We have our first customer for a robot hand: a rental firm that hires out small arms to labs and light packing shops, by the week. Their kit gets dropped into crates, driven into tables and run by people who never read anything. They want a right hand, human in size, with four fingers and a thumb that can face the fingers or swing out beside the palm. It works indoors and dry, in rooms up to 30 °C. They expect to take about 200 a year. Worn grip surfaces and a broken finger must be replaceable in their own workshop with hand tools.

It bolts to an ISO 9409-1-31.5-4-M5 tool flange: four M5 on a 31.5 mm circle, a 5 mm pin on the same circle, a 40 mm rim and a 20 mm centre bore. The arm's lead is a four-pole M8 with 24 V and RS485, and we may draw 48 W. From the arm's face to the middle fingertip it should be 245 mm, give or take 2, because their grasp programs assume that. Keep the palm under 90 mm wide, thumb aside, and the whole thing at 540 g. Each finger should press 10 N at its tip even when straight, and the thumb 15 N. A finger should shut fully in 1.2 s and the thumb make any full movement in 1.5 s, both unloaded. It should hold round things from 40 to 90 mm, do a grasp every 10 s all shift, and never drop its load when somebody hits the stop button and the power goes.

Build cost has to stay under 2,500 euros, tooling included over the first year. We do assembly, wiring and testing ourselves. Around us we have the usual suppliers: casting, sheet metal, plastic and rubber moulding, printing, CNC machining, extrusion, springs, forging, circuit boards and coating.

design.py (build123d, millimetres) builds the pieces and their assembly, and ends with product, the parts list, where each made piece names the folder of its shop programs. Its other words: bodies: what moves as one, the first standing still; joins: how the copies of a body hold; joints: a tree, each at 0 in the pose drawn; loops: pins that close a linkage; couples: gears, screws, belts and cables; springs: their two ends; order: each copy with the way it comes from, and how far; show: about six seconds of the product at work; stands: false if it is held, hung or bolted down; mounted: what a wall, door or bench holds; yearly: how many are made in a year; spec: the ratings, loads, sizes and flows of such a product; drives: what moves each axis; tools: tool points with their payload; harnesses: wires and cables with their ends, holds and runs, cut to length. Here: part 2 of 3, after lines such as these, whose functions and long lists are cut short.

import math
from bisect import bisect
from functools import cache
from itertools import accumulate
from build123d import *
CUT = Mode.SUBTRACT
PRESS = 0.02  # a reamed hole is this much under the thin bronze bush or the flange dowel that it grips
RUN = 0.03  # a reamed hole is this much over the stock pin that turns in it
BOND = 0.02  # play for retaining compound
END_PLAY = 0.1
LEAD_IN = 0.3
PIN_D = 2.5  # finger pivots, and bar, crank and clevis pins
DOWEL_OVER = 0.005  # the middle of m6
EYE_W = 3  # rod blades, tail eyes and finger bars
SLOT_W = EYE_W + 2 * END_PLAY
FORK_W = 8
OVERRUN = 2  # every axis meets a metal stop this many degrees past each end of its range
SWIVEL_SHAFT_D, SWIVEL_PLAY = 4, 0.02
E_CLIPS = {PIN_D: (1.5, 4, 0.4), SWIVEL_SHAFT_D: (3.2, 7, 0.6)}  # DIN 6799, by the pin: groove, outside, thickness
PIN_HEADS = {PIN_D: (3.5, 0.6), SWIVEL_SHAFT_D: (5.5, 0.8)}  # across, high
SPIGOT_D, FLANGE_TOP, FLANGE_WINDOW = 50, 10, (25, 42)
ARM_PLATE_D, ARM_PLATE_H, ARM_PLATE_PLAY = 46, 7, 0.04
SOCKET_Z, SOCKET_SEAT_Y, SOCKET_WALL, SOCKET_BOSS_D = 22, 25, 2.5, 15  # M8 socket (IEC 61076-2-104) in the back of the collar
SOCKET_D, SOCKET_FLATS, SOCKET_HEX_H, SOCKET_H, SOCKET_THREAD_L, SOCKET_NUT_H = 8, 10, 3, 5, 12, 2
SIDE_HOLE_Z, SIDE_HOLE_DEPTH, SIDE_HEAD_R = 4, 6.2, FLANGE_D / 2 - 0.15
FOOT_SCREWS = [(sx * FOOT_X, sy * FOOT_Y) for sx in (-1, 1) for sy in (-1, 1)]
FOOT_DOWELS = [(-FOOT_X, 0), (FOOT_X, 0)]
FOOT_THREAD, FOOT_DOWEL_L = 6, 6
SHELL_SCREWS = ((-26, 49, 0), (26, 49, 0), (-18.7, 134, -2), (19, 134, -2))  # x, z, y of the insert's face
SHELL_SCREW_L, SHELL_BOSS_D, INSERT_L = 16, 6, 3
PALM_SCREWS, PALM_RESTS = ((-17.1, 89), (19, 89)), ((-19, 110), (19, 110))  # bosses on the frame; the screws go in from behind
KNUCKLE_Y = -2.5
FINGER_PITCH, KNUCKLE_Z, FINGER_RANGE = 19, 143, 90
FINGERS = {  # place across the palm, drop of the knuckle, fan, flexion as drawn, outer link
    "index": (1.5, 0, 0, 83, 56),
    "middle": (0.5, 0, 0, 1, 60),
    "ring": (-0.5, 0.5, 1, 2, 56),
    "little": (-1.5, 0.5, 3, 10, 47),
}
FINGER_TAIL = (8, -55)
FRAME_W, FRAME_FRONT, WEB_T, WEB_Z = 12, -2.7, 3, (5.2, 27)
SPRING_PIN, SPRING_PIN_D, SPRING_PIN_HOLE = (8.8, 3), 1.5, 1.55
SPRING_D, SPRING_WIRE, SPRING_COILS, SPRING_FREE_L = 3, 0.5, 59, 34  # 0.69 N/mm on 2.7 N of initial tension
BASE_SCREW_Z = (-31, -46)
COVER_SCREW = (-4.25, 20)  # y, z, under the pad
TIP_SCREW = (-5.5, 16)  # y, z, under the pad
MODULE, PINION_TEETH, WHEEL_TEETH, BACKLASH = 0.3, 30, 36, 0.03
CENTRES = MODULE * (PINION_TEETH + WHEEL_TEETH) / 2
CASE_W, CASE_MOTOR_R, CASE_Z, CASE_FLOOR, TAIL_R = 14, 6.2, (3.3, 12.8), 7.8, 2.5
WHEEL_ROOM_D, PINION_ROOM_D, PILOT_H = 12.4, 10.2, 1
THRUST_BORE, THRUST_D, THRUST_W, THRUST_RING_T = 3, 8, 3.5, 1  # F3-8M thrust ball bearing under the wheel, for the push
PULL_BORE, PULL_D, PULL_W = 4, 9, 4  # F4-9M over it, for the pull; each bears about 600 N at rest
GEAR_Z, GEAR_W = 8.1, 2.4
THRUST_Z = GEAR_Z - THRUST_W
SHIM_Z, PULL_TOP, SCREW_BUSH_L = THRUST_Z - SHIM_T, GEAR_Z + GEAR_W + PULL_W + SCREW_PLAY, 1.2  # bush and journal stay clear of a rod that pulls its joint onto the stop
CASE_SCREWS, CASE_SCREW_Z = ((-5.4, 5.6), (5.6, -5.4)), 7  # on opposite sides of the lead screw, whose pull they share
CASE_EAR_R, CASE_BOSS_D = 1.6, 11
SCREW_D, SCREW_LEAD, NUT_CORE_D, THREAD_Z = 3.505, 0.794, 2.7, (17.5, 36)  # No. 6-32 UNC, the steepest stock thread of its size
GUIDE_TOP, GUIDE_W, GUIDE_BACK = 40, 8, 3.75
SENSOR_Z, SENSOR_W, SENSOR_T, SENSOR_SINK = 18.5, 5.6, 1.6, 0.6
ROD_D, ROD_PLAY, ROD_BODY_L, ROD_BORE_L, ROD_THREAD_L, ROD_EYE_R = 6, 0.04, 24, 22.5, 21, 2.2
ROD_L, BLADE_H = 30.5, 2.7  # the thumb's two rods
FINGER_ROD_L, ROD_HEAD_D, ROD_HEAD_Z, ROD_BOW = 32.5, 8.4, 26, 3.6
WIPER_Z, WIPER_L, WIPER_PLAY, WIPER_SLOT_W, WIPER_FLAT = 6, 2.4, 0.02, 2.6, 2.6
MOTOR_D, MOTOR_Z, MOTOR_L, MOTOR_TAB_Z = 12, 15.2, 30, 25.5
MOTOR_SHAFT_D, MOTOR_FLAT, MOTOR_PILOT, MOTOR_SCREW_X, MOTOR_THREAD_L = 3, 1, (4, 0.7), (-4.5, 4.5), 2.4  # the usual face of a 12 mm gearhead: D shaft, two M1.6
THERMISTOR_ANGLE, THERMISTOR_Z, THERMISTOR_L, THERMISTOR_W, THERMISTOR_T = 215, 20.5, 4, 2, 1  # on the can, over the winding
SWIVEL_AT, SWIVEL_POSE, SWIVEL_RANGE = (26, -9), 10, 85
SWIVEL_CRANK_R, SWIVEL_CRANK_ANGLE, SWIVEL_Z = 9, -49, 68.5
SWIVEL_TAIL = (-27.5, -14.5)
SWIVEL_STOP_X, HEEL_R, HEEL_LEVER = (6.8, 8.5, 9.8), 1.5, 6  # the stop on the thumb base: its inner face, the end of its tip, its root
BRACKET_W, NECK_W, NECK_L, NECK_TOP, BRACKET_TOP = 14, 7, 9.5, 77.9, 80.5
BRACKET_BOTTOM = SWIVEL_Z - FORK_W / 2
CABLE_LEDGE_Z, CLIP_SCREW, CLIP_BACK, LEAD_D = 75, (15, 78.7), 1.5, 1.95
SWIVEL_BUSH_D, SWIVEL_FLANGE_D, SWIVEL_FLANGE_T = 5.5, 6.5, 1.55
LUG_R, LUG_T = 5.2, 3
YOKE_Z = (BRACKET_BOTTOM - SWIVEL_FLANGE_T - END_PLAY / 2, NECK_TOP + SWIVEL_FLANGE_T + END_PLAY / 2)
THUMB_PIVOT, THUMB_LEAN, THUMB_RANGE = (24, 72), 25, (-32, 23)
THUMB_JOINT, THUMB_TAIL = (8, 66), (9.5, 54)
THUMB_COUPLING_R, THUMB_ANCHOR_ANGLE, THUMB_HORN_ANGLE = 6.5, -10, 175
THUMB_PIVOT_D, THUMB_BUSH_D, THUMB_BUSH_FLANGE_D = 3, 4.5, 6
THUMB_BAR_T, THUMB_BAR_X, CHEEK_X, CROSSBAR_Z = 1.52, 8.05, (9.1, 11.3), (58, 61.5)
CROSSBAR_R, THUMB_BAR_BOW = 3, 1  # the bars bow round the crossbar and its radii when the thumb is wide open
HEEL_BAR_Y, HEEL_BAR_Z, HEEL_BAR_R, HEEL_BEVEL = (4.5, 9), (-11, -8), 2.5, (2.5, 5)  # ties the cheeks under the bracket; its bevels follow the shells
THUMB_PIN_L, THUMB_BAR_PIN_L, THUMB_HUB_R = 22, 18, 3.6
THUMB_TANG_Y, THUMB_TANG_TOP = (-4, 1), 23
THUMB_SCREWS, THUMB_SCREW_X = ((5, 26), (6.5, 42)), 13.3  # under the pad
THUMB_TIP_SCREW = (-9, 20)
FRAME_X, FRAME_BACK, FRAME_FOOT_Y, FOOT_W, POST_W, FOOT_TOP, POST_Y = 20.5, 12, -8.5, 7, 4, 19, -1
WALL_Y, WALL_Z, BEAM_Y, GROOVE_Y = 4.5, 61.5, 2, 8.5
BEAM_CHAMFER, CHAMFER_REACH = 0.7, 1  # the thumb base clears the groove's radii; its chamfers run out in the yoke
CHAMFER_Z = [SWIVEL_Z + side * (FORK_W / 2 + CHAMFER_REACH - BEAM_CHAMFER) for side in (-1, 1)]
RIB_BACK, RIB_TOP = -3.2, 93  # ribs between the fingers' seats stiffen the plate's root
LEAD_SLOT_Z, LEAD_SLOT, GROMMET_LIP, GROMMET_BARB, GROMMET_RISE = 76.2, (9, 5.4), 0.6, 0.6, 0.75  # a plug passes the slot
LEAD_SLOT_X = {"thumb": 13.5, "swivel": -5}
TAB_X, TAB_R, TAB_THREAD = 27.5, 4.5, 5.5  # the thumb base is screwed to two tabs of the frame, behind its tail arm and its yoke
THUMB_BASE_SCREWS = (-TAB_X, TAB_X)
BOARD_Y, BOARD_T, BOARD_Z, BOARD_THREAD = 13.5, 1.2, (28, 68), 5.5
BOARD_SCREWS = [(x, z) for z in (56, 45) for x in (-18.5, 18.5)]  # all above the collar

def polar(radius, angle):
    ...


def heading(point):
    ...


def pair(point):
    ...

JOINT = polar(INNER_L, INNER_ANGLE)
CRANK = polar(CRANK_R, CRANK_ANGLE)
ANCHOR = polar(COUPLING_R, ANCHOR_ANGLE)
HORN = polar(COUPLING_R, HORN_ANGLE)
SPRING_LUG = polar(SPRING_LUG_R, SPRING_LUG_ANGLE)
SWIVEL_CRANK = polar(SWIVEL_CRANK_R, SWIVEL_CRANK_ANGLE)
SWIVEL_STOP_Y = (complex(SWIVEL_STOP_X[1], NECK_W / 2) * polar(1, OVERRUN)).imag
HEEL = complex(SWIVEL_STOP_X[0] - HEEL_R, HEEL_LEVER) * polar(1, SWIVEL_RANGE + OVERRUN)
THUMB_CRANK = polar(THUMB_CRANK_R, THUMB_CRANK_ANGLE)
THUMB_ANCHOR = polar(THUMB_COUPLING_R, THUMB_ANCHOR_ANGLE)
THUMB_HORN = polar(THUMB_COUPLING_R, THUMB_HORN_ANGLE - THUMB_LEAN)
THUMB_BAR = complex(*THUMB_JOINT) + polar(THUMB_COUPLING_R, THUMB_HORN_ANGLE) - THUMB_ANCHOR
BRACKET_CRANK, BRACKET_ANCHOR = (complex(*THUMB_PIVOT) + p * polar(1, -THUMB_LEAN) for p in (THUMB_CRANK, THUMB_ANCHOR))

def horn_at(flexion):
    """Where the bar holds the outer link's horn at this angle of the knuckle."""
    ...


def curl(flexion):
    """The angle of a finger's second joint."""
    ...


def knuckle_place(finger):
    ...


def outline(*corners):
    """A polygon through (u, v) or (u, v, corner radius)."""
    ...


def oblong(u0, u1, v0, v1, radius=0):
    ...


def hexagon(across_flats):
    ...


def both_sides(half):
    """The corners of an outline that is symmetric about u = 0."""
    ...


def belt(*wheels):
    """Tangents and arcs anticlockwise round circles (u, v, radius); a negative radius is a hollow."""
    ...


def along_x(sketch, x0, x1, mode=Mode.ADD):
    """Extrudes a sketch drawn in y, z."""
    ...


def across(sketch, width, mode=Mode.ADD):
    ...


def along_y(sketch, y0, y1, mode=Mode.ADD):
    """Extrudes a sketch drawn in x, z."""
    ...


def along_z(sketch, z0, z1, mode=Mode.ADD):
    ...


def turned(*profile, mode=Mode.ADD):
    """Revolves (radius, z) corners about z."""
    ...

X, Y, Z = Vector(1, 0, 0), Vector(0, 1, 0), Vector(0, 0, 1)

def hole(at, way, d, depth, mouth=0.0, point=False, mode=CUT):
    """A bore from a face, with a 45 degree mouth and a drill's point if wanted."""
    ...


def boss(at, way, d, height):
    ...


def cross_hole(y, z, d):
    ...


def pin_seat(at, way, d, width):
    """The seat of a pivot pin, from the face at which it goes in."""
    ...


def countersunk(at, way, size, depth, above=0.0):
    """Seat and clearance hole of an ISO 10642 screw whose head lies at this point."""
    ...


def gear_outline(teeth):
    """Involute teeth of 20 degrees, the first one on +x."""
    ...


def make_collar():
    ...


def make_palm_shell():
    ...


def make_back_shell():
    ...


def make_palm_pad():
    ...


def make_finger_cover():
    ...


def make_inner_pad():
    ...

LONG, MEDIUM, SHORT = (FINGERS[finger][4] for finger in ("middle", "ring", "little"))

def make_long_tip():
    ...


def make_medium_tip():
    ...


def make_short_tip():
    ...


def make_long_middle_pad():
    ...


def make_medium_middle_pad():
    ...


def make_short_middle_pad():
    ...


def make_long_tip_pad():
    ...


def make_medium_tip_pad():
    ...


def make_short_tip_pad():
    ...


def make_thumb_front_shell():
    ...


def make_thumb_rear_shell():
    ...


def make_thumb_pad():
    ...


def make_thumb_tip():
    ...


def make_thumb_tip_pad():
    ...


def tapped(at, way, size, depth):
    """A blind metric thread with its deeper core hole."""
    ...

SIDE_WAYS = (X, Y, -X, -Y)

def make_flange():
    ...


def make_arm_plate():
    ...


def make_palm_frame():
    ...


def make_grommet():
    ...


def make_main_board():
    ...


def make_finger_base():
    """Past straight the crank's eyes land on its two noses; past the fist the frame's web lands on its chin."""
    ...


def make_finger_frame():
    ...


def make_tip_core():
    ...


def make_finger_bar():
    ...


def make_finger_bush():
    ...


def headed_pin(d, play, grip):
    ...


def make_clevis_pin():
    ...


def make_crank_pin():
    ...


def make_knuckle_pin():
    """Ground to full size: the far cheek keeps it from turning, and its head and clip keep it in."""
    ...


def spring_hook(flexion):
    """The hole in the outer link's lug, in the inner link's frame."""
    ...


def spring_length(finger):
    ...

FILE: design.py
def opening_spring(finger):
    """Pulls the outer link open with 4.7 to 9.7 N, and so keeps bar, pins, thread and thrust bearing on their gripping flanks.
    A full closing bends its hooks from 590 to 1210 MPa, a Goodman sum of 0.8 at ten million; the coils reach 26% of the wire's strength."""
    with BuildPart() as spring:
        boss((0, 0, 0), Z, SPRING_D, spring_length(finger))
        hole((0, 0, 0), Z, SPRING_D - 2 * SPRING_WIRE, spring_length(finger))
    return spring.part


@cache
def make_finger_spring():
    return opening_spring("middle")


@cache
def make_index_spring():
    return opening_spring("index")


# Screw actuator

def case_outline():
    half, waist = CASE_W / 2, CASE_SCREWS[0][1] + 1
    return belt((0, 0, half), (*CASE_SCREWS[1], CASE_EAR_R), (half - 3, waist, 3), (0, CENTRES, CASE_MOTOR_R), (3 - half, waist, 3))


@cache
def make_gear_case():
    with BuildPart() as case:
        along_z(case_outline(), CASE_SCREW_Z, CASE_Z[1])
        boss((0, 0, CASE_SCREW_Z), -Z, CASE_BOSS_D, CASE_SCREW_Z - CASE_Z[0])
        across(belt((0, 0, TAIL_R), (TAIL_R, CASE_Z[0], 0), (-TAIL_R, CASE_Z[0], 0)), EYE_W)
        cross_hole(0, 0, PIN_D)
        hole((0, 0, CASE_Z[1]), -Z, WHEEL_ROOM_D, CASE_Z[1] - CASE_FLOOR)
        hole((0, CENTRES, CASE_Z[1]), -Z, PINION_ROOM_D, CASE_Z[1] - CASE_FLOOR)
        hole((0, 0, CASE_FLOOR), -Z, THRUST_D + BOND, CASE_FLOOR - SHIM_Z)
        for x, y in CASE_SCREWS:
            hole((x, y, 0), Z, 1.7, CASE_Z[1])
    return case.part


def sensor_outline(play=0.0, past=1):
    return oblong(-SENSOR_W / 2 - play, SENSOR_W / 2 + play, SENSOR_Z, GUIDE_TOP + past, 1.3)


@cache
def make_actuator_housing():
    with BuildPart() as housing:
        along_z(case_outline(), CASE_Z[1], MOTOR_Z)
        along_z(oblong(-GUIDE_W / 2 - SENSOR_SINK, GUIDE_W / 2, -GUIDE_W / 2, GUIDE_BACK, 1), MOTOR_Z, GUIDE_TOP)
        boss((0, 0, CASE_Z[1]), -Z, WHEEL_ROOM_D - 0.04, PILOT_H)  # pilot in the gear case
        hole((0, 0, GUIDE_TOP), -Z, ROD_D, GUIDE_TOP, mouth=LEAD_IN)
        hole((0, 0, CASE_Z[1] - PILOT_H), Z, PULL_D + BOND, PULL_TOP - CASE_Z[1] + PILOT_H, mouth=0.2)
        hole((0, CENTRES, 0), Z, MOTOR_PILOT[0] + BOND, MOTOR_Z)
        for x in MOTOR_SCREW_X:
            countersunk((x, CENTRES, CASE_Z[1]), Z, 1.6, 3)
        along_x(sensor_outline(0.05, 3), -GUIDE_W, -GUIDE_W / 2, CUT)
        along_x(oblong(-WIPER_SLOT_W / 2, WIPER_SLOT_W / 2, SENSOR_Z + 1.5, GUIDE_TOP + 3, 1.25), -GUIDE_W, -2, CUT)
        for x, y in CASE_SCREWS:
            hole((x, y, 0), Z, 1.6, MOTOR_Z)
    return housing.part


SCREW_RELIEF, SCREW_FOOT = (2.5, 1.85), THRUST_Z + 0.6


@cache
def make_lead_screw():
    r, foot_r, relief_r, (start, end) = SCREW_D / 2, THRUST_BORE / 2, SCREW_RELIEF[0] / 2, THREAD_Z
    with BuildPart() as screw:
        turned((0, SCREW_FOOT), (foot_r - 0.2, SCREW_FOOT), (foot_r, SCREW_FOOT + 0.2), (foot_r, GEAR_Z), (PULL_BORE / 2, GEAR_Z), (PULL_BORE / 2, start - SCREW_RELIEF[1]),
               (relief_r, start - SCREW_RELIEF[1]), (relief_r, start), (r, start), (r, end - 0.5), (r - 0.5, end), (0, end))
        along_z(gear_outline(WHEEL_TEETH), GEAR_Z, GEAR_Z + GEAR_W)
    return screw.part


@cache
def make_screw_bush():
    """Takes the side force of the gears, and no thrust."""
    bore_r, r = (PULL_BORE + RUN) / 2, (ROD_D - BOND) / 2
    with BuildPart() as bush:
        turned((bore_r, 0), (r, 0), (r, SCREW_BUSH_L - 0.2), (r - 0.2, SCREW_BUSH_L), (bore_r, SCREW_BUSH_L))
    return bush.part


def shaft_section(play=0.0):
    """The gearhead's D shaft."""
    with BuildSketch() as section:
        Circle((MOTOR_SHAFT_D + play) / 2)
        add(oblong(MOTOR_FLAT + play / 2, 3, -3, 3), mode=CUT)
    return section.sketch


@cache
def make_pinion():
    with BuildPart() as pinion:
        along_z(gear_outline(PINION_TEETH), 0, GEAR_W)
        along_z(shaft_section(BOND), 0, GEAR_W, CUT)
    return pinion.part


def nut_and_notch():
    """A rod's thread, and the notch that carries the sensor's wiper."""
    half = (WIPER_L + WIPER_PLAY) / 2
    hole((0, 0, 0), Z, NUT_CORE_D, ROD_BORE_L, point=True)
    hole((0, 0, 0), Z, SCREW_D, ROD_THREAD_L)
    along_x(oblong(-ROD_D, ROD_D, WIPER_Z - half, WIPER_Z + half), -ROD_D, -WIPER_FLAT, CUT)


@cache
def make_push_rod():
    r, shoulder = (ROD_D - ROD_PLAY) / 2, ROD_BODY_L
    neck_y, neck_z = BLADE_H / 2 + 1.7, ROD_L - 2.6
    with BuildPart() as rod:
        turned((0, 0), (r - LEAD_IN, 0), (r, LEAD_IN), (r, shoulder), (0, shoulder))
        across(belt((BLADE_H / 2, shoulder, 0), (neck_y, neck_z, -1.7), (0, ROD_L, ROD_EYE_R), (-neck_y, neck_z, -1.7), (-BLADE_H / 2, shoulder, 0)), EYE_W)
        across(outline(*both_sides([(r + 1, shoulder - 1), (r + 1, shoulder), (BLADE_H / 2, shoulder, 1.7), (BLADE_H / 2, shoulder + 3)])), EYE_W)
        hole((0, 0, 0), Z, 2 * r, 40, mode=Mode.INTERSECT)
        cross_hole(0, ROD_L, PIN_D + RUN)
        nut_and_notch()
    return rod.part


@cache
def make_finger_rod():
    """Its eye fills the frame from cheek to cheek, and its neck bows round the bar's anchor."""
    r, head_r, eye = (ROD_D - ROD_PLAY) / 2, ROD_HEAD_D / 2, FINGER_ROD_L
    with BuildPart() as rod:
        turned((0, 0), (r - LEAD_IN, 0), (r, LEAD_IN), (r, ROD_BODY_L), (head_r, ROD_HEAD_Z), (head_r, eye + 3), (0, eye + 3))
        across(belt((ROD_BOW, -1, 0), (ROD_BOW - 5, eye - 4, 5), (0, eye, ROD_EYE_R), (-1.7, eye - 5.3, -2.55), (-ROD_BOW, eye - 11.6, 0), (-ROD_BOW, -1, 0)), FORK_W, Mode.INTERSECT)
        cross_hole(0, eye, PIN_D + RUN)
        nut_and_notch()
    return rod.part


# Thumb linkage

@cache
def make_thumb_base():
    """At its rated force the swivel actuator bends the back, 6.5 x 8 and without a hole, with 5.5 N m: 105 MPa if it stood alone.
    Screwed to the frame at both ends it has 50 MPa, 100 at its corners, and the tail springs 0.2."""
    (x, y), (tail_x, tail_y) = SWIVEL_AT, SWIVEL_TAIL
    arm_x, (face, tip, root) = tail_x - 4, (x + offset for offset in SWIVEL_STOP_X)
    with BuildPart() as base:
        along_z(belt((x, y, LUG_R), (x + LUG_R - 2, GROOVE_Y - 2, 2), (arm_x + 1, GROOVE_Y - 1, 1), (arm_x + 2.6, tail_y, 2.6), (tail_x, tail_y, 2.6),
                     (tail_x + 6.6, BEAM_Y - 4, -4), (x - LUG_R - 3.3, BEAM_Y - 3.3, -3.3)), BRACKET_BOTTOM, BRACKET_BOTTOM + FORK_W)
        along_z(belt((x, y, LUG_R), (x + LUG_R - 2, GROOVE_Y - 2, 2), (x - LUG_R, GROOVE_Y, 0)), YOKE_Z[0] - LUG_T, YOKE_Z[1] + LUG_T)
        along_z(oblong(x - LUG_R - 4, x + LUG_R + 1, y - LUG_R - 1, BEAM_Y), *YOKE_Z, CUT)
        along_z(oblong(arm_x - 1, tail_x + 4, tail_y - 4, tail_y + TAIL_R + 0.5), SWIVEL_Z - SLOT_W / 2, SWIVEL_Z + SLOT_W / 2, CUT)
        along_z(outline((x, BEAM_Y), (face, BEAM_Y), (face, y + SWIVEL_STOP_Y), (tip, y + SWIVEL_STOP_Y), (root, y + HEEL_LEVER + 2), (root, GROOVE_Y, 4), (x, GROOVE_Y)),
                BRACKET_BOTTOM, BRACKET_BOTTOM + FORK_W)  # the bracket's neck lands on this stop's tip, and its heel on the inner face
        for z in CHAMFER_Z:
            along_x(outline((GROOVE_Y, z - CHAMFER_REACH), (GROOVE_Y, z + CHAMFER_REACH), (GROOVE_Y - CHAMFER_REACH, z)), arm_x - 1, FRAME_X, CUT)
            with Locations(Plane((FRAME_X, GROOVE_Y, z), z_dir=-Y)):
                Cone(CHAMFER_REACH, 0, CHAMFER_REACH, align=(Align.CENTER, Align.CENTER, Align.MIN), mode=CUT)
        hole((x, y, 0), Z, SWIVEL_BUSH_D + BOND, 100)
        hole((tail_x, tail_y, 0), Z, PIN_D, 100)
        tapped((-TAB_X, GROOVE_Y, SWIVEL_Z), -Y, 3, TAB_THREAD)
        hole((TAB_X, GROOVE_Y, SWIVEL_Z), -Y, 3, GROOVE_Y - BEAM_Y)
    return base.part


BLADE_SLOT_X, SWIVEL_SLOT_Y = BRACKET_CRANK.real - 3, 0.4 - NECK_W / 2


@cache
def make_thumb_bracket():
    neck, half, end = NECK_W / 2, BRACKET_W / 2, BRACKET_CRANK.real + 4
    far_side = ((end, half, 0), (NECK_L + 5, half - 2, 2), (NECK_L - 1, neck + 3.3, -3.3), (0, 0, neck))
    with BuildPart() as bracket:
        along_z(belt((NECK_L - 2.5, -neck - 3.3, -3.3), (NECK_L + 3.5, 2 - half, 2), (end, -half, 0), *far_side), BRACKET_BOTTOM, BRACKET_TOP)
        along_z(belt((0, 0, neck), (-1.5, -8.5, -5), (*pair(SWIVEL_CRANK), 2.4), (NECK_L + 4.5, -half - 5, -5), (NECK_L + 6, -half, 0)),
                BRACKET_BOTTOM, BRACKET_BOTTOM + FORK_W)  # swivel crank
        along_z(belt((0, 0, neck), (4, neck, 0), (2, neck + 3.3, -3.3), (*pair(HEEL), HEEL_R)), BRACKET_BOTTOM, BRACKET_BOTTOM + FORK_W)
        along_y(belt((-10, BRACKET_BOTTOM, 0), (*pair(BRACKET_CRANK), BRACKET_CRANK.imag - BRACKET_BOTTOM), (THUMB_PIVOT[0] - 8.5, BRACKET_TOP - 6, 6),
                     (NECK_L, BRACKET_TOP, 0), (NECK_L, NECK_TOP, 0), (-10, NECK_TOP, 0)), -10, 10, Mode.INTERSECT)
        along_z(oblong(0, end, neck, 10), CABLE_LEDGE_Z, BRACKET_TOP, CUT)  # ledge for the thumb lead
        along_y(oblong(-8, SWIVEL_CRANK.real + 4.2, SWIVEL_Z - SLOT_W / 2, SWIVEL_Z + SLOT_W / 2, 1.3), -10, SWIVEL_SLOT_Y, CUT)
        along_z(oblong(BLADE_SLOT_X, end, -SLOT_W / 2, SLOT_W / 2), BRACKET_BOTTOM, BRACKET_TOP, CUT)
        hole((0, 0, NECK_TOP), -Z, SWIVEL_SHAFT_D, 20, mouth=0.2)
        hole((*pair(SWIVEL_CRANK), 0), Z, PIN_D, 100)
        for (x, z), d in ((THUMB_PIVOT, THUMB_PIVOT_D), (pair(BRACKET_ANCHOR), PIN_D), (pair(BRACKET_CRANK), PIN_D)):
            pin_seat((x, half, z), -Y, d, BRACKET_W)
        tapped((CLIP_SCREW[0], neck, CLIP_SCREW[1]), -Y, 1.6, 4)
    return bracket.part


@cache
def make_lead_clip():
    (x, z), wall, ledge, grip = CLIP_SCREW, NECK_W / 2, CABLE_LEDGE_Z, LEAD_D - 0.1
    with BuildPart() as clip:
        along_x(outline((wall, BRACKET_TOP), (wall, ledge + grip), (wall + grip, ledge + grip, 0.7), (wall + grip, ledge), (wall + 3, ledge), (wall + 3, BRACKET_TOP, 1)), x - 3, x + 3)
        hole((x, wall, z), Y, 1.8, 4)
        along_y(belt((x, z, 1.6), (x, z + 3, 1.6)), wall + CLIP_BACK, wall + 4, CUT)
    return clip.part


STOP_SLOT_W = PIN_D + 0.2  # the ends of the anchor pin run in this slot, whose ends stop the thumb
STOP_SLOT_ENDS = [THUMB_ANCHOR_ANGLE - end - side * (OVERRUN - math.degrees((STOP_SLOT_W - PIN_D) / 2 / THUMB_COUPLING_R)) for end, side in zip(THUMB_RANGE[::-1], (1, -1))]


@cache
def make_thumb_frame():
    """Crossbar and heel bar close it, so that both cheeks carry the swivel's side force and stay on the pivot pin."""
    (tail_y, tail_z), (inside, outside), (low, high) = THUMB_TAIL, CHEEK_X, CROSSBAR_Z
    ear_end, (shut, wide) = tail_z - 2.6, STOP_SLOT_ENDS
    sector = [(*pair(polar(THUMB_COUPLING_R, angle)), 3) for angle in ((shut + wide) / 2, wide)]
    (front, back), (bottom, top), (bevel_x, bevel_z) = HEEL_BAR_Y, HEEL_BAR_Z, HEEL_BEVEL
    heel_bar = ((front - 3.3, top - 0.5, -3.3), (front + 1, bottom + 1, 1), (back - 1, bottom + 1, 1))
    with BuildPart() as frame:
        across(belt((0, 0, THUMB_HUB_R), *heel_bar, *sector, (14, 12, -8), (tail_y, tail_z, 2.8), (*THUMB_JOINT, THUMB_HUB_R), (1.8, 60.5, -3.5), (1.8, 58, -3.5), (4.5, 49, 3)), 2 * outside)
        with BuildSketch(Plane.YZ):
            with BuildLine() as path:
                CenterArc((0, 0), THUMB_COUPLING_R, shut, wide - shut)
            SlotArc(path.wire(), STOP_SLOT_W)
        extrude(amount=outside, both=True, mode=CUT)
        along_y(outline(*both_sides([(inside, top, HEEL_BAR_R), (inside, low, CROSSBAR_R), (FORK_W / 2, low, 1.7), (FORK_W / 2, ear_end)])), -10, 20, CUT)
        along_y(belt((0, ear_end - 2, SLOT_W / 2), (0, low - SLOT_W / 2, SLOT_W / 2)), -10, 20, CUT)
        along_y(oblong(-inside, inside, high, 80, 1.7), -10, 20, CUT)
        for side in (-1, 1):
            along_y(outline((side * outside, bottom), (side * outside, bottom + bevel_z), (side * (outside - bevel_x), bottom)), -10, 20, CUT)
        for y, z in ((0, 0), THUMB_JOINT):
            cross_hole(y, z, THUMB_BUSH_D - PRESS)
        for y, z in THUMB_SCREWS:
            cross_hole(y, z, 2)
        cross_hole(tail_y, tail_z, PIN_D)
        hole((outside, tail_y, tail_z), -X, PIN_HEADS[PIN_D][0] + 0.3, outside - inside + 1)  # the tail pin goes in here
    return frame.part


@cache
def make_thumb_core():
    front, back = THUMB_TANG_Y
    with BuildPart() as core:
        across(belt((0, 0, 3.5), (back + 3.3, 6.5, -3.3), (back - 1, THUMB_TANG_TOP - 1, 1), (front + 1, THUMB_TANG_TOP - 1, 1), (front - 2.5, 8.1, -2.5), (*pair(THUMB_HORN), 2.3)), BRACKET_W)
        for point, d in ((0, THUMB_PIVOT_D), (THUMB_HORN, PIN_D)):
            pin_seat((BRACKET_W / 2, *pair(point)), -X, d, BRACKET_W)
        hole((0, front, THUMB_TIP_SCREW[1]), Y, 2, back - front)
    return core.part


@cache
def make_thumb_bar():
    length = abs(THUMB_BAR)
    with BuildPart() as bar:
        across(belt((0, 0, 2.2), (7.4, 4, -6), (7.4 - THUMB_BAR_BOW, length - 5.5, -6), (0, length, 2.2), (-7.4, 4, -6)), THUMB_BAR_T)
        for z in (0, length):
            cross_hole(0, z, PIN_D + RUN)
    return bar.part


THUMB_BUSH_Z = (BRACKET_W / 2 + END_PLAY - CHEEK_X[0], CHEEK_X[1] - CHEEK_X[0])


@cache
def make_thumb_bush():
    bore_r, r, flange_r, (low, high) = (THUMB_PIVOT_D + RUN) / 2, THUMB_BUSH_D / 2, THUMB_BUSH_FLANGE_D / 2, THUMB_BUSH_Z
    with BuildPart() as bush:
        turned((bore_r, low), (flange_r, low), (flange_r, 0), (r, 0), (r, high - 0.2), (r - 0.2, high), (bore_r, high))
    return bush.part


SWIVEL_BUSH_BORE, SWIVEL_GRIP = SWIVEL_SHAFT_D - SWIVEL_PLAY + RUN, YOKE_Z[1] - YOKE_Z[0] + 2 * LUG_T


@cache
def make_swivel_bush():
    """The swivel only rocks, and stands under load: both drives at their peak put 480 N, or 40 MPa, on the lower bush."""
    bore_r, r, flange_r = SWIVEL_BUSH_BORE / 2, SWIVEL_BUSH_D / 2, SWIVEL_FLANGE_D / 2
    with BuildPart() as bush:
        turned((bore_r, -SWIVEL_FLANGE_T), (flange_r, -SWIVEL_FLANGE_T), (flange_r, 0), (r, 0), (r, LUG_T - 0.2), (r - 0.2, LUG_T), (bore_r, LUG_T))
    return bush.part


@cache
def make_swivel_shaft():
    return headed_pin(SWIVEL_SHAFT_D, SWIVEL_PLAY, SWIVEL_GRIP)


# Bought parts

@cache
def make_gearmotor():
    with BuildPart() as motor:
        boss((0, 0, 0), Z, MOTOR_D, MOTOR_L)
        boss((0, 0, 0), -Z, *MOTOR_PILOT)
        along_z(oblong(-MOTOR_D / 2 - 1.1, 0, -1.5, 1.5, 0.4), MOTOR_TAB_Z, MOTOR_TAB_Z + 0.8)  # terminals on the brush cap
        for x in MOTOR_SCREW_X:
            hole((x, 0, 0), Z, 1.6, MOTOR_THREAD_L)
        hole((0, 0, -1), Z, MOTOR_SHAFT_D + RUN, 5)
    return motor.part


@cache
def make_motor_shaft():
    with BuildPart() as shaft:
        along_z(shaft_section(), GEAR_Z - MOTOR_Z, 0)
        boss((0, 0, -2), Z, MOTOR_SHAFT_D, 5.9)
    return shaft.part


@cache
def make_thermistor():
    with BuildPart() as chip:
        along_z(oblong(0, THERMISTOR_T, -THERMISTOR_W / 2, THERMISTOR_W / 2, 0.2), 0, THERMISTOR_L)
    return chip.part


@cache
def make_sensor_track():
    with BuildPart() as track:
        along_x(sensor_outline(), -GUIDE_W / 2 - SENSOR_T, -GUIDE_W / 2)
    return track.part

@cache
def make_sensor_wiper():
    with BuildPart() as wiper:
        along_x(oblong(0.05 - WIPER_SLOT_W / 2, WIPER_SLOT_W / 2 - 0.05, WIPER_Z - WIPER_L / 2, WIPER_Z + WIPER_L / 2, 0.4), -GUIDE_W / 2, -WIPER_FLAT)
    return wiper.part


@cache
def bearing_ring(bore, outside, width):
    with BuildPart() as race:
        boss((0, 0, 0), Z, outside, width)
        hole((0, 0, 0), Z, bore, width)
    return race.part


@cache
def dowel(d, length):
    with BuildPart() as pin:
        boss((0, 0, 0), Z, d + DOWEL_OVER, length)
        chamfer(pin.edges().filter_by(GeomType.CIRCLE), d / 10)
    return pin.part


@cache
def cap_screw(size, length):
    head_d, key = {1.6: (3, 1.5), 2: (3.8, 1.5)}[size]
    with BuildPart() as screw:
        turned((0, -length), (0.38 * size, -length), (size / 2, 0.12 * size - length), (size / 2, 0), (head_d / 2, 0), (head_d / 2, size, 0.1 * size), (0, size))
        along_z(hexagon(key), 0.45 * size, size, CUT)
    return screw.part


@cache
def flat_screw(size, length):
    with BuildPart() as screw:
        turned((0, -length), (0.38 * size, -length), (size / 2, 0.12 * size - length), (size / 2, -0.62 * size), (1.12 * size, 0), (0, 0))
        along_z(hexagon({1.6: 0.9, 2: 1.3, 2.5: 1.5, 3: 2}[size]), -0.4 * size, 0, CUT)
    return screw.part


@cache
def e_clip(pin_d):
    groove, outside, thickness = E_CLIPS[pin_d]
    with BuildPart() as clip:
        boss((0, 0, 0), Z, outside, thickness)
        hole((0, 0, 0), Z, groove, thickness)
        along_z(oblong(0, outside, -0.425 * groove, 0.425 * groove), 0, thickness, CUT)
    return clip.part


@cache
def make_insert():
    with BuildPart() as insert:
        boss((0, 0, 0), -Z, 3, INSERT_L)
        hole((0, 0, 0), -Z, 2, INSERT_L)
    return insert.part


SOCKET_PINS = ((1.7, -0.5), (1.1, 1.45), (-1.7, -0.5), (-1.1, 1.45))  # M8 A-coded, pins 1 to 4


@cache
def make_socket():
    with BuildPart() as socket:
        along_z(hexagon(SOCKET_FLATS), 0, SOCKET_HEX_H)
        boss((0, 0, 0), Z, 6.5, SOCKET_H)
        boss((0, 0, 0), -Z, SOCKET_D, SOCKET_THREAD_L)
        hole((0, 0, -SOCKET_THREAD_L), Z, 6, 7)
        for x, y in SOCKET_PINS:
            boss((x, y, -3), -Z, 1, 5.5)
    return socket.part


@cache
def make_socket_nut():
    with BuildPart() as nut:
        along_z(hexagon(SOCKET_FLATS), 0, SOCKET_NUT_H)
        hole((0, 0, 0), Z, SOCKET_D, SOCKET_NUT_H)
    return nut.part



def pivot(point, angle=0.0):
    return Pos(0, *pair(point)) * Rot(angle, 0, 0)


def strut(start, end):
    """The place of a piece whose z runs from one pin to another."""
    return pivot(start, heading(end - start) - 90)


BASES, INNERS, OUTERS, BARS, CASES, RODS, STROKES, LEVERS = ({} for _ in range(8))


def rod_length(name):
    return FINGER_ROD_L if name in FINGERS else ROD_L


def mount_actuator(name, frame, tail, centre, crank, swing):
    """Lays an actuator from its tail pin to a crank, and works out its stroke and its lever at each end of the crank's swing."""
    length = abs(centre + crank - tail)
    CASES[name] = frame * strut(tail, centre + crank)
    RODS[name] = CASES[name] * Pos(0, 0, length - rod_length(name))
    STROKES[name] = sorted(round(abs(centre + crank * polar(1, angle) - tail) - length, 2) for angle in swing)
    LEVERS[name] = [abs((arm / polar(1, heading(centre + arm - tail))).imag) for arm in (crank * polar(1, angle) for angle in swing)]


for name, (*_, flexion, _) in FINGERS.items():
    BASES[name] = knuckle_place(name)
    INNERS[name] = BASES[name] * Rot(flexion, 0, 0)
    OUTERS[name] = INNERS[name] * pivot(JOINT, curl(flexion))
    BARS[name] = BASES[name] * strut(ANCHOR, horn_at(flexion))
    mount_actuator(name, BASES[name], complex(*FINGER_TAIL), 0, CRANK * polar(1, flexion), (-flexion, FINGER_RANGE - flexion))

BRACKET = Pos(*SWIVEL_AT) * Rot(0, 0, -SWIVEL_POSE)
THUMB = BRACKET * Pos(THUMB_PIVOT[0], 0, THUMB_PIVOT[1]) * Rot(0, 0, -90) * Rot(-THUMB_LEAN, 0, 0)
THUMB_TIP = THUMB * pivot(complex(*THUMB_JOINT), THUMB_LEAN)
THUMB_BARS = THUMB * strut(THUMB_ANCHOR, THUMB_ANCHOR + THUMB_BAR)
SWIVEL = Plane((0, 0, SWIVEL_Z), x_dir=-Z, z_dir=X).location  # its y is the hand's y, its z the hand's x
SWIVEL_SWING = (-SWIVEL_POSE, SWIVEL_RANGE - SWIVEL_POSE)
mount_actuator("thumb", THUMB, complex(*THUMB_TAIL), 0, THUMB_CRANK, [-angle for angle in THUMB_RANGE])
mount_actuator("swivel", SWIVEL, complex(*SWIVEL_TAIL[::-1]), complex(*SWIVEL_AT[::-1]), polar(SWIVEL_CRANK_R, 90 - SWIVEL_CRANK_ANGLE + SWIVEL_POSE), SWIVEL_SWING)
THERMISTOR = Pos(0, CENTRES, MOTOR_Z + THERMISTOR_Z) * Rot(0, 0, THERMISTOR_ANGLE) * Pos(MOTOR_D / 2, 0, 0)  # in an actuator's frame
BOARD = Plane((0, BOARD_Y, 0), x_dir=-X, z_dir=Y).location
SOCKET = Plane((0, SOCKET_SEAT_Y, SOCKET_Z), x_dir=X, z_dir=-Y).location


# Copies with their bodies, joins, joints and order of assembly

PLACES, BODIES, JOINS, JOINTS, LOOPS, COUPLES, SPRINGS, UNITS = {}, {"palm": []}, [], [], [], [], [], {}


def spot(place, *point):
    return [round(v, 4) for v in (place * Pos(*point or (0, 0, 0))).position]


def way(place, direction):
    return [round(v, 6) for v in (place * Pos(direction)).position - place.position]


def aim(point, direction):
    return Plane(point, z_dir=direction).location


def copy(piece, body, place, on=None, by="press"):
    """Records a copy and, if it is fast to another, its join."""
    PLACES.setdefault(piece, []).append(place)
    name = f"{piece}-{len(PLACES[piece])}"
    BODIES.setdefault(body, []).append(name)
    if on:
        JOINS.append([name, on, by])
    return name


def put(names, place=None, direction=None, travel=25):
    step = {"put": [names] if isinstance(names, str) else list(names)}
    return step | {"from": way(place, direction), "travel": travel} if direction else step


def group(name, steps, *arrival):
    return [{"group": name, "steps": steps}, put("@" + name, *arrival)]


def hinge(name, on, moves, place, axis=X, **words):
    JOINTS.append({"name": name, "type": "hinge", "on": on, "moves": moves, "at": spot(place), "axis": way(place, axis), **words})


def press_pin(piece, length, body, place, held_by, side=X):
    """A dowel that is pressed in along x, against an anvil under the seat's far end, until it is centred on the place."""
    return put(copy(piece, body, place * aim((-length / 2, 0, 0), X), held_by), place, side, length + 8)


def clevis_pin(body, place, clip_from=Y, piece="Clevis pin", grip=FORK_W, clip="E-clip", tight_in=None):
    pin = place * Plane((grip / 2, 0, 0), x_dir=-clip_from, z_dir=-X).location
    return [put(copy(piece, body, pin, tight_in), place, X, grip + 12), put(copy(clip, body, pin * Pos(0, 0, grip + 0.1)), place, clip_from, 12)]


def rod_eye(name):
    return RODS[name] * Pos(0, 0, rod_length(name))


def actuator(name, carrier, moved):
    """One screw actuator between two bodies: its copies, joints and steps."""
    at, rod_at = CASES[name], RODS[name]
    fixed, slider, spindle, rotor = (f"{name} {part}" for part in ("actuator", "rod", "screw", "pinion"))
    motor_at, mesh = at * Pos(0, CENTRES, MOTOR_Z), Rot(0, 0, 180 / PINION_TEETH - 90)
    rod_piece, motor_piece, shaft_piece = ("Finger rod", "Gearmotor", "Motor shaft") if name in FINGERS else ("Push rod", "Thumb gearmotor", "Thumb motor shaft")
    case, housing = copy("Gear case", fixed, at), copy("Actuator housing", fixed, at)
    shim, bush = copy("Shim", fixed, at * Pos(0, 0, SHIM_Z)), copy("Screw bush", fixed, at * Pos(0, 0, PULL_TOP), housing, "glue")
    screw, rod = copy("Lead screw", spindle, at * Rot(0, 0, 90)), copy(rod_piece, slider, rod_at)
    lower = [copy("Thrust bearing seat", fixed, at * Pos(0, 0, THRUST_Z), case, "glue"), copy("Thrust bearing ring", spindle, at * Pos(0, 0, GEAR_Z - THRUST_RING_T), screw)]
    upper = [copy("Pull bearing seat", fixed, at * aim((0, 0, PULL_TOP), -Z), housing, "glue"), copy("Pull bearing ring", spindle, at * Pos(0, 0, GEAR_Z + GEAR_W), screw)]
    motor = [copy(motor_piece, fixed, motor_at), copy(shaft_piece, rotor, motor_at * mesh)]
    motor_screws = [copy("Motor screw", fixed, at * aim((x, CENTRES, CASE_Z[1]), -Z)) for x in MOTOR_SCREW_X]
    pinion = copy("Pinion", rotor, at * Pos(0, CENTRES, GEAR_Z) * mesh, motor[1], "glue")
    sensor = [copy("Sensor track", fixed, at, housing, "glue"), copy("Sensor wiper", slider, rod_at)]  # the track shuts the wiper into the rod's notch
    screws = [copy("Case screw", fixed, at * aim((x, y, CASE_SCREW_Z), -Z)) for x, y in CASE_SCREWS]
    thermistor = copy("Thermistor", fixed, at * THERMISTOR, motor[0], "glue")  # with heat-conducting epoxy
    UNITS[name] = motor, sensor, thermistor
    hinge(f"{name} tail", carrier, fixed, at)
    JOINTS.append({"name": f"{name} stroke", "type": "slide", "on": fixed, "moves": slider, "at": spot(at, 0, 0, GUIDE_TOP - 4), "axis": way(at, Z), "range": STROKES[name]})
    hinge(f"{name} screw", fixed, spindle, at * Pos(0, 0, GEAR_Z), Z)
    hinge(f"{name} motor", fixed, rotor, motor_at, Z)
    LOOPS.append({"between": [slider, moved], "at": spot(rod_eye(name)), "axis": way(at, X)})
    COUPLES.append({"follows": f"{name} screw", "drive": f"{name} stroke", "ratio": -360 / SCREW_LEAD, "between": [screw, rod]})
    COUPLES.append({"follows": f"{name} motor", "drive": f"{name} screw", "ratio": -WHEEL_TEETH / PINION_TEETH, "between": [pinion, screw]})
    # Thrust bearings come apart: the turning rings go onto the bare screw, with a sleeve under its wheel, so no ball takes that force
    ringed = [put(screw), put(lower[1], at, -Z, 10), put(upper[1], at, Z, 35)]
    head = [put(housing), put(bush, at, -Z), put(upper[0], at, -Z), put(motor, at, Z, 35), put(motor_screws, at, -Z, 12), put(pinion, at, -Z, 10)]
    return [put(case), put(shim, at, Z), put(lower[0], at, Z), *group(f"{name} lead screw", ringed, at, Z), *group(f"{name} housing", head, at, Z, 35),
            put(screws, at, -Z), put(rod, at, Z, 30), put(thermistor, at, -X, 10), put(sensor, at, -X, 10)]


TIP_SIZES = {LONG: "Long", MEDIUM: "Medium", SHORT: "Short"}
TIP_PADS = {}


def finger(name):
    """A finger with its actuator on its own base, built aside and screwed to the palm frame."""
    at, inner_at, outer_at = BASES[name], INNERS[name], OUTERS[name]
    inner, outer, link = (f"{name} {part}" for part in ("inner link", "outer link", "bar"))
    flexion, size = FINGERS[name][3], TIP_SIZES[FINGERS[name][4]]
    base, frame, core = copy("Finger base", "palm", at), copy("Finger frame", inner, inner_at), copy("Tip core", outer, outer_at)
    cover, tip = copy("Finger cover", inner, inner_at), copy(f"{size} tip", outer, outer_at)
    TIP_PADS[name] = copy(f"{size} tip pad", outer, outer_at, tip, "glue")
    hinge(f"{name} knuckle", "palm", inner, at, range=[-flexion, FINGER_RANGE - flexion])
    hinge(f"{name} second joint", inner, outer, outer_at, range=[round(curl(end) - curl(flexion), 1) for end in (0, FINGER_RANGE)])
    hinge(f"{name} bar", "palm", link, BARS[name], range=[round(heading((horn_at(end) - ANCHOR) / (horn_at(flexion) - ANCHOR)), 1) for end in (0, FINGER_RANGE)])
    LOOPS.append({"between": [link, outer], "at": spot(outer_at * pivot(HORN)), "axis": way(at, X)})

    def bushes(body, place, seat):
        return [put(copy("Finger bush", body, place * aim((side * FORK_W / 2, 0, 0), -side * X), seat), place, side * X, 8) for side in (-1, 1)]

    folded = flexion > FINGER_RANGE / 2
    spring = copy("Index spring" if folded else "Finger spring", inner, inner_at * strut(complex(*SPRING_PIN), spring_hook(flexion)))
    SPRINGS.append({"copy": spring, "from": [inner, spot(inner_at, 0, *SPRING_PIN)], "to": [outer, spot(outer_at, 0, *pair(SPRING_LUG))]})
    hooking = [put(copy("Spring pin", inner, inner_at * aim((-FRAME_W / 2, *SPRING_PIN), X)), inner_at, X), put(spring, inner_at, Y)]  # the cover shuts this pin in
    sleeve = [*hooking, put(cover, inner_at, -Z if folded else Z, 75), put(copy("Cover screw", inner, inner_at * aim((0, *COVER_SCREW), -Y)), inner_at, -Y, 8)]
    knuckle = [*group(f"{name} base", [put(base), *bushes("palm", at, base)], inner_at, -Z if folded else -Y), press_pin("Bar pin", FORK_W, "palm", BARS[name], base)]
    channel = [put(frame, inner_at, -Z - 0.1 * Y, 60) if folded else put(frame, at, -Y, 60), press_pin("Joint pin", FRAME_W, inner, outer_at, frame)]
    steps = [put(core), *bushes(outer, outer_at, core), put(copy("Finger bar", link, BARS[name]), inner_at, -Z), press_pin("Bar pin", FORK_W, outer, outer_at * pivot(HORN), core),
             *(channel + sleeve + knuckle if folded else knuckle + channel + sleeve), *clevis_pin(inner, inner_at, -Y, "Knuckle pin", FRAME_W, tight_in=frame),
             *group(f"{name} actuator", actuator(name, "palm", inner), at, Y), *clevis_pin("palm", CASES[name]), *clevis_pin(inner, rod_eye(name), Y, "Crank pin", FRAME_W),
             put(tip, outer_at, Z), put(copy("Tip screw", outer, outer_at * aim((0, *TIP_SCREW), -Y)), outer_at, -Y, 12),
             put([copy(f"{size} middle pad", outer, outer_at, tip, "glue"), TIP_PADS[name]], outer_at, -Y, 12), put(copy("Inner pad", inner, inner_at, cover, "glue"), inner_at, -Y, 8)]
    screws = [copy("Frame screw", "palm", at * aim((0, FRAME_FOOT_Y - KNUCKLE_Y, z), -Y)) for z in BASE_SCREW_Z]
    return [*group(f"{name} finger", steps, at, Z + 0.1 * Y, 90), put(screws, at, -Y, 10)]


def thumb():
    """The thumb on its bracket, with the flexion actuator between its cheeks."""
    bracket, frame, core = copy("Thumb bracket", "thumb bracket", BRACKET), copy("Thumb frame", "thumb body", THUMB), copy("Thumb core", "thumb tip", THUMB_TIP)
    horn = THUMB_TIP * pivot(THUMB_HORN)
    hinge("thumb swivel", "palm", "thumb bracket", BRACKET * Pos(0, 0, SWIVEL_Z), -Z, range=list(SWIVEL_SWING))
    hinge("thumb base", "thumb bracket", "thumb body", THUMB, range=list(THUMB_RANGE))
    hinge("thumb tip joint", "thumb body", "thumb tip", THUMB_TIP)
    steps, bars = [put(frame)], []
    for side, link in ((1, "thumb front bar"), (-1, "thumb rear bar")):
        offset = Pos(side * THUMB_BAR_X, 0, 0)
        steps.append(put([copy("Thumb bush", "thumb body", at * aim((side * CHEEK_X[0], 0, 0), side * X), frame) for at in (THUMB, THUMB_TIP)], THUMB, -side * X, 5))
        bars.append(copy("Thumb bar", link, THUMB_BARS * offset))
        hinge(link, "thumb bracket", link, THUMB_BARS * offset)
        LOOPS.append({"between": [link, "thumb tip"], "at": spot(horn * offset), "axis": way(THUMB, X)})
    linkage = [put(bracket, THUMB, -Y), press_pin("Thumb pivot pin", THUMB_PIN_L, "thumb bracket", THUMB, bracket, -X), put(bars, THUMB_BARS, Z, 80),
               press_pin("Thumb anchor pin", THUMB_PIN_L, "thumb bracket", THUMB_BARS, bracket, -X)]
    tip = copy("Thumb tip", "thumb tip", THUMB_TIP)
    TIP_PADS["thumb"] = copy("Thumb tip pad", "thumb tip", THUMB_TIP, tip, "glue")
    return steps + [*linkage, put(core, THUMB, Z),
                    press_pin("Thumb bar pin", THUMB_BAR_PIN_L, "thumb tip", horn, core), press_pin("Thumb pivot pin", THUMB_PIN_L, "thumb tip", THUMB_TIP, core),
                    *group("thumb actuator", actuator("thumb", "thumb body", "thumb bracket"), THUMB, Y, 35), *clevis_pin("thumb body", CASES["thumb"], -Y),
                    press_pin("Joint pin", FRAME_W, "thumb bracket", rod_eye("thumb"), bracket, -X), put(tip, THUMB_TIP, Z, 35),
                    put(copy("Thumb tip screw", "thumb tip", THUMB_TIP * aim((0, *THUMB_TIP_SCREW), -Y)), THUMB_TIP, -Y), put(TIP_PADS["thumb"], THUMB_TIP, -Y)]


HAND = Location()


def thumb_module():
    """The thumb and the swivel actuator on their base."""
    base = copy("Thumb base", "palm", HAND)
    bushes = [put(copy("Swivel bush", "palm", aim((*SWIVEL_AT, z), -up), base, "glue"), HAND, up, 6) for z, up in zip(YOKE_Z, (Z, -Z))]
    axle = Plane((*SWIVEL_AT, sum(YOKE_Z) / 2), x_dir=Z, z_dir=-X).location
    return [put(base), *bushes, *group("thumb", thumb(), HAND, -Y), *clevis_pin("thumb bracket", axle, -Y, "Swivel shaft", SWIVEL_GRIP, "Shaft clip"),
            *group("swivel actuator", actuator("swivel", "palm", "thumb bracket"), HAND, -Y, 35), *clevis_pin("palm", CASES["swivel"], -Y), *clevis_pin("thumb bracket", rod_eye("swivel"), -Y)]


def thumb_covers():
    steps, shells = [], []
    for side, piece in ((1, "Thumb front shell"), (-1, "Thumb rear shell")):
        shells.append(copy(piece, "thumb body", THUMB))
        steps += [put(shells[-1], THUMB, side * X), put([copy("Cover screw", "thumb body", THUMB * aim((side * THUMB_SCREW_X, y, z), side * X)) for y, z in THUMB_SCREWS], THUMB, side * X, 10)]
    return steps + [put(copy("Thumb pad", "thumb body", THUMB, shells[0], "glue"), THUMB, Z, 140)]


INSERTS = [*SHELL_SCREWS, *((x, z, FRAME_FOOT_Y) for x, z in PALM_SCREWS)]

# Screws in metal take thread locker; gears and pins are greased, and the lead screws take an MoS2 grease.
# The pads are wear parts on a peelable adhesive, and come off for the cover screws under them.
ORDER = [
    put(copy("Palm frame", "palm", HAND)),
    *group("thumb module", thumb_module(), HAND, -Y, 40),
    put([copy("Thumb base screw", "palm", aim((x, FRAME_BACK, SWIVEL_Z), Y)) for x in THUMB_BASE_SCREWS], HAND, Y),
    *(step for name in FINGERS for step in finger(name)),
    put(copy("Main board", "palm", BOARD), HAND, Y),
    put([copy("Board screw", "palm", aim((x, BOARD_Y + BOARD_T, z), Y)) for x, z in BOARD_SCREWS], HAND, Y),
    put([copy("Grommet", "palm", Pos(x, 0, LEAD_SLOT_Z), "Palm frame-1", "snap") for x in LEAD_SLOT_X.values()], HAND, Y, 12),
    put(copy("Lead clip", "thumb bracket", BRACKET), BRACKET, Y, 10),
    put(copy("Clip screw", "thumb bracket", BRACKET * aim((CLIP_SCREW[0], NECK_W / 2 + CLIP_BACK, CLIP_SCREW[1]), Y)), BRACKET, Y, 10),
    *thumb_covers(),
    *group("wrist", [put(copy("Flange", "palm", HAND)), put([copy("Foot dowel", "palm", Pos(x, y, FLANGE_TOP - FOOT_DOWEL_L / 2), "Flange-1") for x, y in FOOT_DOWELS], HAND, Z),
                     put(copy("Collar", "palm", HAND), HAND, Z), put(copy("Socket", "palm", SOCKET), HAND, -Y, 18),
                     put(copy("Socket nut", "palm", SOCKET * aim((0, 0, -SOCKET_WALL), -Z)), HAND, Y)], HAND, -Z, 45),
    put([copy("Foot screw", "palm", aim((x, y, ARM_PLATE_H), -Z)) for x, y in FOOT_SCREWS], HAND, -Z),
    {"group": "palm shell", "steps": [put(copy("Palm shell", "palm", HAND)), put([copy("Insert", "palm", aim((x, y, z), Y), "Palm shell-1") for x, z, y in INSERTS], HAND, Y, 20)]},
    {"put": ["@palm shell"], "path": [[0, -11, 0], [-4, -5, 0], [0, -9, 0], [-90, 0, 0]]},
    put([copy("Palm screw", "palm", aim((x, RIB_BACK, z), Y)) for x, z in PALM_SCREWS], HAND, Y, 35),
    put(copy("Palm pad", "palm", HAND, "Palm shell-1", "glue"), HAND, -Y, 12),
    put(copy("Back shell", "palm", HAND), HAND, Y, 45),
    put([copy("Shell screw", "palm", aim((x, y - INSERT_L + SHELL_SCREW_L, z), Y)) for x, z, y in SHELL_SCREWS], HAND, Y, 35),
    put(copy("Arm plate", "palm", HAND), HAND, -Z),
    *(put(copy("Wrist screw", "palm", aim(SIDE_HEAD_R * out + SIDE_HOLE_Z * Z, out)), HAND, out, 12) for out in SIDE_WAYS),
]


# Wiring
# +24V: from the arm through the M8 socket, 2 A, fused at 3 A on the board. The arm's stop button cuts this rail, and the screws then hold the grip.
# +3V3: converter U1, 0.1 A, for the controller, the RS-485 port, the six stroke sensors and the six motor thermistors.
# Motors: bridges U4 to U9, each limited to 0.6 A. Five digits that move their rated load take 2 A; six motors stalled at the limit take 45 W, or 1.9 A.
# The firmware staggers starts and switches a stalled motor off. It reads grip force from motor current, without load cells
# Each actuator has its own six-wire lead, soldered, tied and tested on the bench before it is pinned in, and later plugged into J2 to J7.
# Its thermistor lies between pin 6, which has a pull-up and an analogue input of its own, and the stroke sensor's ground pad.
LEAD_Z = CABLE_LEDGE_Z + LEAD_D / 2
LEAD_LENGTHS = dict.fromkeys(FINGERS, (50, 18, 21, 14)) | {"swivel": (12, 22, 18, 16, 12), "thumb": (12, 45, 31, 14, 22, 23, 15)}  # from hold to hold, then to motor, sensor and thermistor
WRIST_LEAD_L = 55


def actuator_lead(name, socket):
    """From the board to the motor's side, where it forks to the motor's tab, the sensor's pads and the thermistor."""
    at, ((motor, _), (track, _), thermistor), x = CASES[name], UNITS[name], LEAD_SLOT_X.get(name)
    *lengths, to_motor, to_sensor, to_thermistor = LEAD_LENGTHS[name]
    grommet = {"after": "Grommet-2", "at": [x, (WALL_Y + FRAME_BACK) / 2, LEAD_SLOT_Z + GROMMET_RISE], "along": [0, -1, 0]}
    holds, turns, along, last_hold = {}, ([], []), Z, "fork"
    colours = ("red", "blue", "black", "grey", "brown", "yellow") if name in FINGERS else ("black",) * 6  # black behind the palm's window
    if name == "thumb":
        holds = {"frame": {"by": "Grommet-1", **grommet},
                 "bracket": {"by": "Lead clip-1", "after": "Clip screw-1", "at": spot(BRACKET, CLIP_SCREW[0], (NECK_W + LEAD_D) / 2, LEAD_Z), "along": way(BRACKET, X)},
                 "under the bar": {"by": "glue", "on": motor, "at": spot(at, -6.6, CENTRES - 1.7, 22), "along": way(at, 0.05 * X - Y)}}
        trunk = [lengths[0], "frame", lengths[1], [SWIVEL_AT[0] - 4, SWIVEL_AT[1] + 6, LEAD_Z + 1], "bracket", lengths[2]]
        fork, along, last_hold = (-4, CENTRES + 5.8, 31), -Z, "under the bar"
        turns = [spot(at, -6.1, CENTRES + 3.2, 26)], [lengths[3], spot(at, -6, CENTRES + 3.5, 24), "under the bar", spot(at, -6.8, 1, 27)]
    elif name == "swivel":
        holds = {"frame": {"by": "Grommet-2", **grommet}}
        trunk, fork = [lengths[0], "frame", lengths[1], spot(at, -8.5, CENTRES + 2, SENSOR_Z)], (-6.7, CENTRES - 2, 24)
    else:
        trunk, fork = [lengths[0], spot(at, -7.3, CENTRES + 3, CASE_Z[0])], (-7, CENTRES, 22)
    net = name.upper()
    wires = ((f"{net}_M1", "motor.1", 30, RATED_AMPS), (f"{net}_M2", "motor.2", 30, RATED_AMPS), ("GND", "sensor.1", 32, 0.001), (f"{net}_POS", "sensor.2", 32, 0.001), ("+3V3", "sensor.3", 32, 0.001),
             (f"{net}_TEMP", "thermistor.1", 32, 0.001))
    return {"name": f"{name.capitalize()} lead", "after": track,
            "ends": {"board": {"board": "Main board-1", "ref": socket, "after": "Board screw-4", "keyed": "by numbered labels"},
                     "motor": {"on": motor, "by": "solder", "at": spot(at, -MOTOR_D / 2 - 0.6, CENTRES, MOTOR_Z + MOTOR_TAB_Z), "out": way(at, -Z), "row": way(at, Y), "pitch": 1.5},
                     "sensor": {"on": track, "by": "solder", "at": spot(at, -6, 0, GUIDE_TOP), "out": way(at, -Z), "row": way(at, Y), "pitch": 1.5},
                     "thermistor": {"on": thermistor, "by": "solder", "at": spot(at * THERMISTOR, THERMISTOR_T / 2, 0, 0), "out": way(at, -Z), "row": way(at * THERMISTOR, Y), "pitch": 1}},
            "holds": holds | {"fork": {"tie": motor, "at": spot(at, *fork), "along": way(at, along)}},
            "runs": [["board", *trunk, "fork"], ["fork", to_motor, *turns[0], "motor"], ["fork", *turns[1], to_sensor, "sensor"], [last_hold, to_thermistor, "thermistor"]],
            "wires": [*([signal, f"board.{pin}", end, f"AWG{gauge} flex {colour}", amps] for pin, ((signal, end, gauge, amps), colour) in enumerate(zip(wires, colours), 1)),
                      ["GND", "sensor.1", "thermistor.2", "AWG32 flex black", 0.001]]}


WRIST_LEAD = {"name": "Wrist lead", "after": "Socket nut-1",
              "ends": {"socket": {"on": "Socket-1", "by": "solder", "at": spot(SOCKET, 0, 0, SOCKET_H), "out": way(SOCKET, Z),
                                  "pins": {str(k): spot(SOCKET, x, y, SOCKET_H) for k, (x, y) in enumerate(SOCKET_PINS, 1)}},
                       "board": {"board": "Main board-1", "ref": "J1", "after": "@wrist"}},
              "runs": [{"via": ["socket", WRIST_LEAD_L, "board"], "cover": "twisted"}],
              "wires": [["+24V", "socket.1", "board.1", "AWG24 PTFE brown", 2], ["RS485_A", "socket.2", "board.3", "AWG28 PTFE white", 0.03],
                        ["GND", "socket.3", "board.2", "AWG24 PTFE blue", 2], ["RS485_B", "socket.4", "board.4", "AWG28 PTFE black", 0.03]]}


if __name__ == "__main__":
    assembly = Compound(children=[
        *[place * make_flange() for place in PLACES["Flange"]],  # Flange
        *[place * make_arm_plate() for place in PLACES["Arm plate"]],  # Arm plate
        *[place * make_collar() for place in PLACES["Collar"]],  # Collar
        *[place * make_palm_shell() for place in PLACES["Palm shell"]],  # Palm shell
        *[place * make_back_shell() for place in PLACES["Back shell"]],  # Back shell
        *[place * make_palm_pad() for place in PLACES["Palm pad"]],  # Palm pad
        *[place * make_palm_frame() for place in PLACES["Palm frame"]],  # Palm frame
        *[place * make_grommet() for place in PLACES["Grommet"]],  # Grommet
        *[place * make_main_board() for place in PLACES["Main board"]],  # Main board
        *[place * make_finger_base() for place in PLACES["Finger base"]],  # Finger base
        *[place * make_finger_frame() for place in PLACES["Finger frame"]],  # Finger frame
        *[place * make_tip_core() for place in PLACES["Tip core"]],  # Tip core
        *[place * make_finger_bar() for place in PLACES["Finger bar"]],  # Finger bar
        *[place * make_finger_bush() for place in PLACES["Finger bush"]],  # Finger bush
        *[place * make_finger_spring() for place in PLACES["Finger spring"]],  # Finger spring
        *[place * make_index_spring() for place in PLACES["Index spring"]],  # Index spring
        *[place * make_finger_cover() for place in PLACES["Finger cover"]],  # Finger cover
        *[place * make_inner_pad() for place in PLACES["Inner pad"]],  # Inner pad
        *[place * make_long_tip() for place in PLACES["Long tip"]],  # Long tip
        *[place * make_long_middle_pad() for place in PLACES["Long middle pad"]],  # Long middle pad
        *[place * make_long_tip_pad() for place in PLACES["Long tip pad"]],  # Long tip pad
        *[place * make_medium_tip() for place in PLACES["Medium tip"]],  # Medium tip
        *[place * make_medium_middle_pad() for place in PLACES["Medium middle pad"]],  # Medium middle pad
        *[place * make_medium_tip_pad() for place in PLACES["Medium tip pad"]],  # Medium tip pad
        *[place * make_short_tip() for place in PLACES["Short tip"]],  # Short tip
        *[place * make_short_middle_pad() for place in PLACES["Short middle pad"]],  # Short middle pad
        *[place * make_short_tip_pad() for place in PLACES["Short tip pad"]],  # Short tip pad
        *[place * make_gear_case() for place in PLACES["Gear case"]],  # Gear case
        *[place * make_actuator_housing() for place in PLACES["Actuator housing"]],  # Actuator housing
        *[place * make_lead_screw() for place in PLACES["Lead screw"]],  # Lead screw
        *[place * make_screw_bush() for place in PLACES["Screw bush"]],  # Screw bush
        *[place * make_pinion() for place in PLACES["Pinion"]],  # Pinion
        *[place * make_push_rod() for place in PLACES["Push rod"]],  # Push rod
        *[place * make_finger_rod() for place in PLACES["Finger rod"]],  # Finger rod
        *[place * make_clevis_pin() for place in PLACES["Clevis pin"]],  # Clevis pin
        *[place * make_crank_pin() for place in PLACES["Crank pin"]],  # Crank pin
        *[place * make_knuckle_pin() for place in PLACES["Knuckle pin"]],  # Knuckle pin
        *[place * make_thumb_base() for place in PLACES["Thumb base"]],  # Thumb base
        *[place * make_thumb_bracket() for place in PLACES["Thumb bracket"]],  # Thumb bracket
        *[place * make_lead_clip() for place in PLACES["Lead clip"]],  # Lead clip
        *[place * make_swivel_bush() for place in PLACES["Swivel bush"]],  # Swivel bush
        *[place * make_swivel_shaft() for place in PLACES["Swivel shaft"]],  # Swivel shaft
        *[place * make_thumb_frame() for place in PLACES["Thumb frame"]],  # Thumb frame
        *[place * make_thumb_bush() for place in PLACES["Thumb bush"]],  # Thumb bush
        *[place * make_thumb_bar() for place in PLACES["Thumb bar"]],  # Thumb bar
        *[place * make_thumb_core() for place in PLACES["Thumb core"]],  # Thumb core
        *[place * make_thumb_front_shell() for place in PLACES["Thumb front shell"]],  # Thumb front shell
        *[place * make_thumb_rear_shell() for place in PLACES["Thumb rear shell"]],  # Thumb rear shell
        *[place * make_thumb_pad() for place in PLACES["Thumb pad"]],  # Thumb pad
        *[place * make_thumb_tip() for place in PLACES["Thumb tip"]],  # Thumb tip
        *[place * make_thumb_tip_pad() for place in PLACES["Thumb tip pad"]],  # Thumb tip pad
        *[place * make_gearmotor() for place in PLACES["Gearmotor"]],  # Gearmotor
        *[place * make_motor_shaft() for place in PLACES["Motor shaft"]],  # Motor shaft
        *[place * make_gearmotor() for place in PLACES["Thumb gearmotor"]],  # Thumb gearmotor
        *[place * make_motor_shaft() for place in PLACES["Thumb motor shaft"]],  # Thumb motor shaft
        *[place * make_sensor_track() for place in PLACES["Sensor track"]],  # Sensor track
        *[place * make_sensor_wiper() for place in PLACES["Sensor wiper"]],  # Sensor wiper
        *[place * make_thermistor() for place in PLACES["Thermistor"]],  # Thermistor
        *[place * make_socket() for place in PLACES["Socket"]],  # Socket
        *[place * make_socket_nut() for place in PLACES["Socket nut"]],  # Socket nut
        *[place * bearing_ring(THRUST_BORE + 0.2, THRUST_D, THRUST_W - THRUST_RING_T - RUN) for place in PLACES["Thrust bearing seat"]],  # Thrust bearing seat
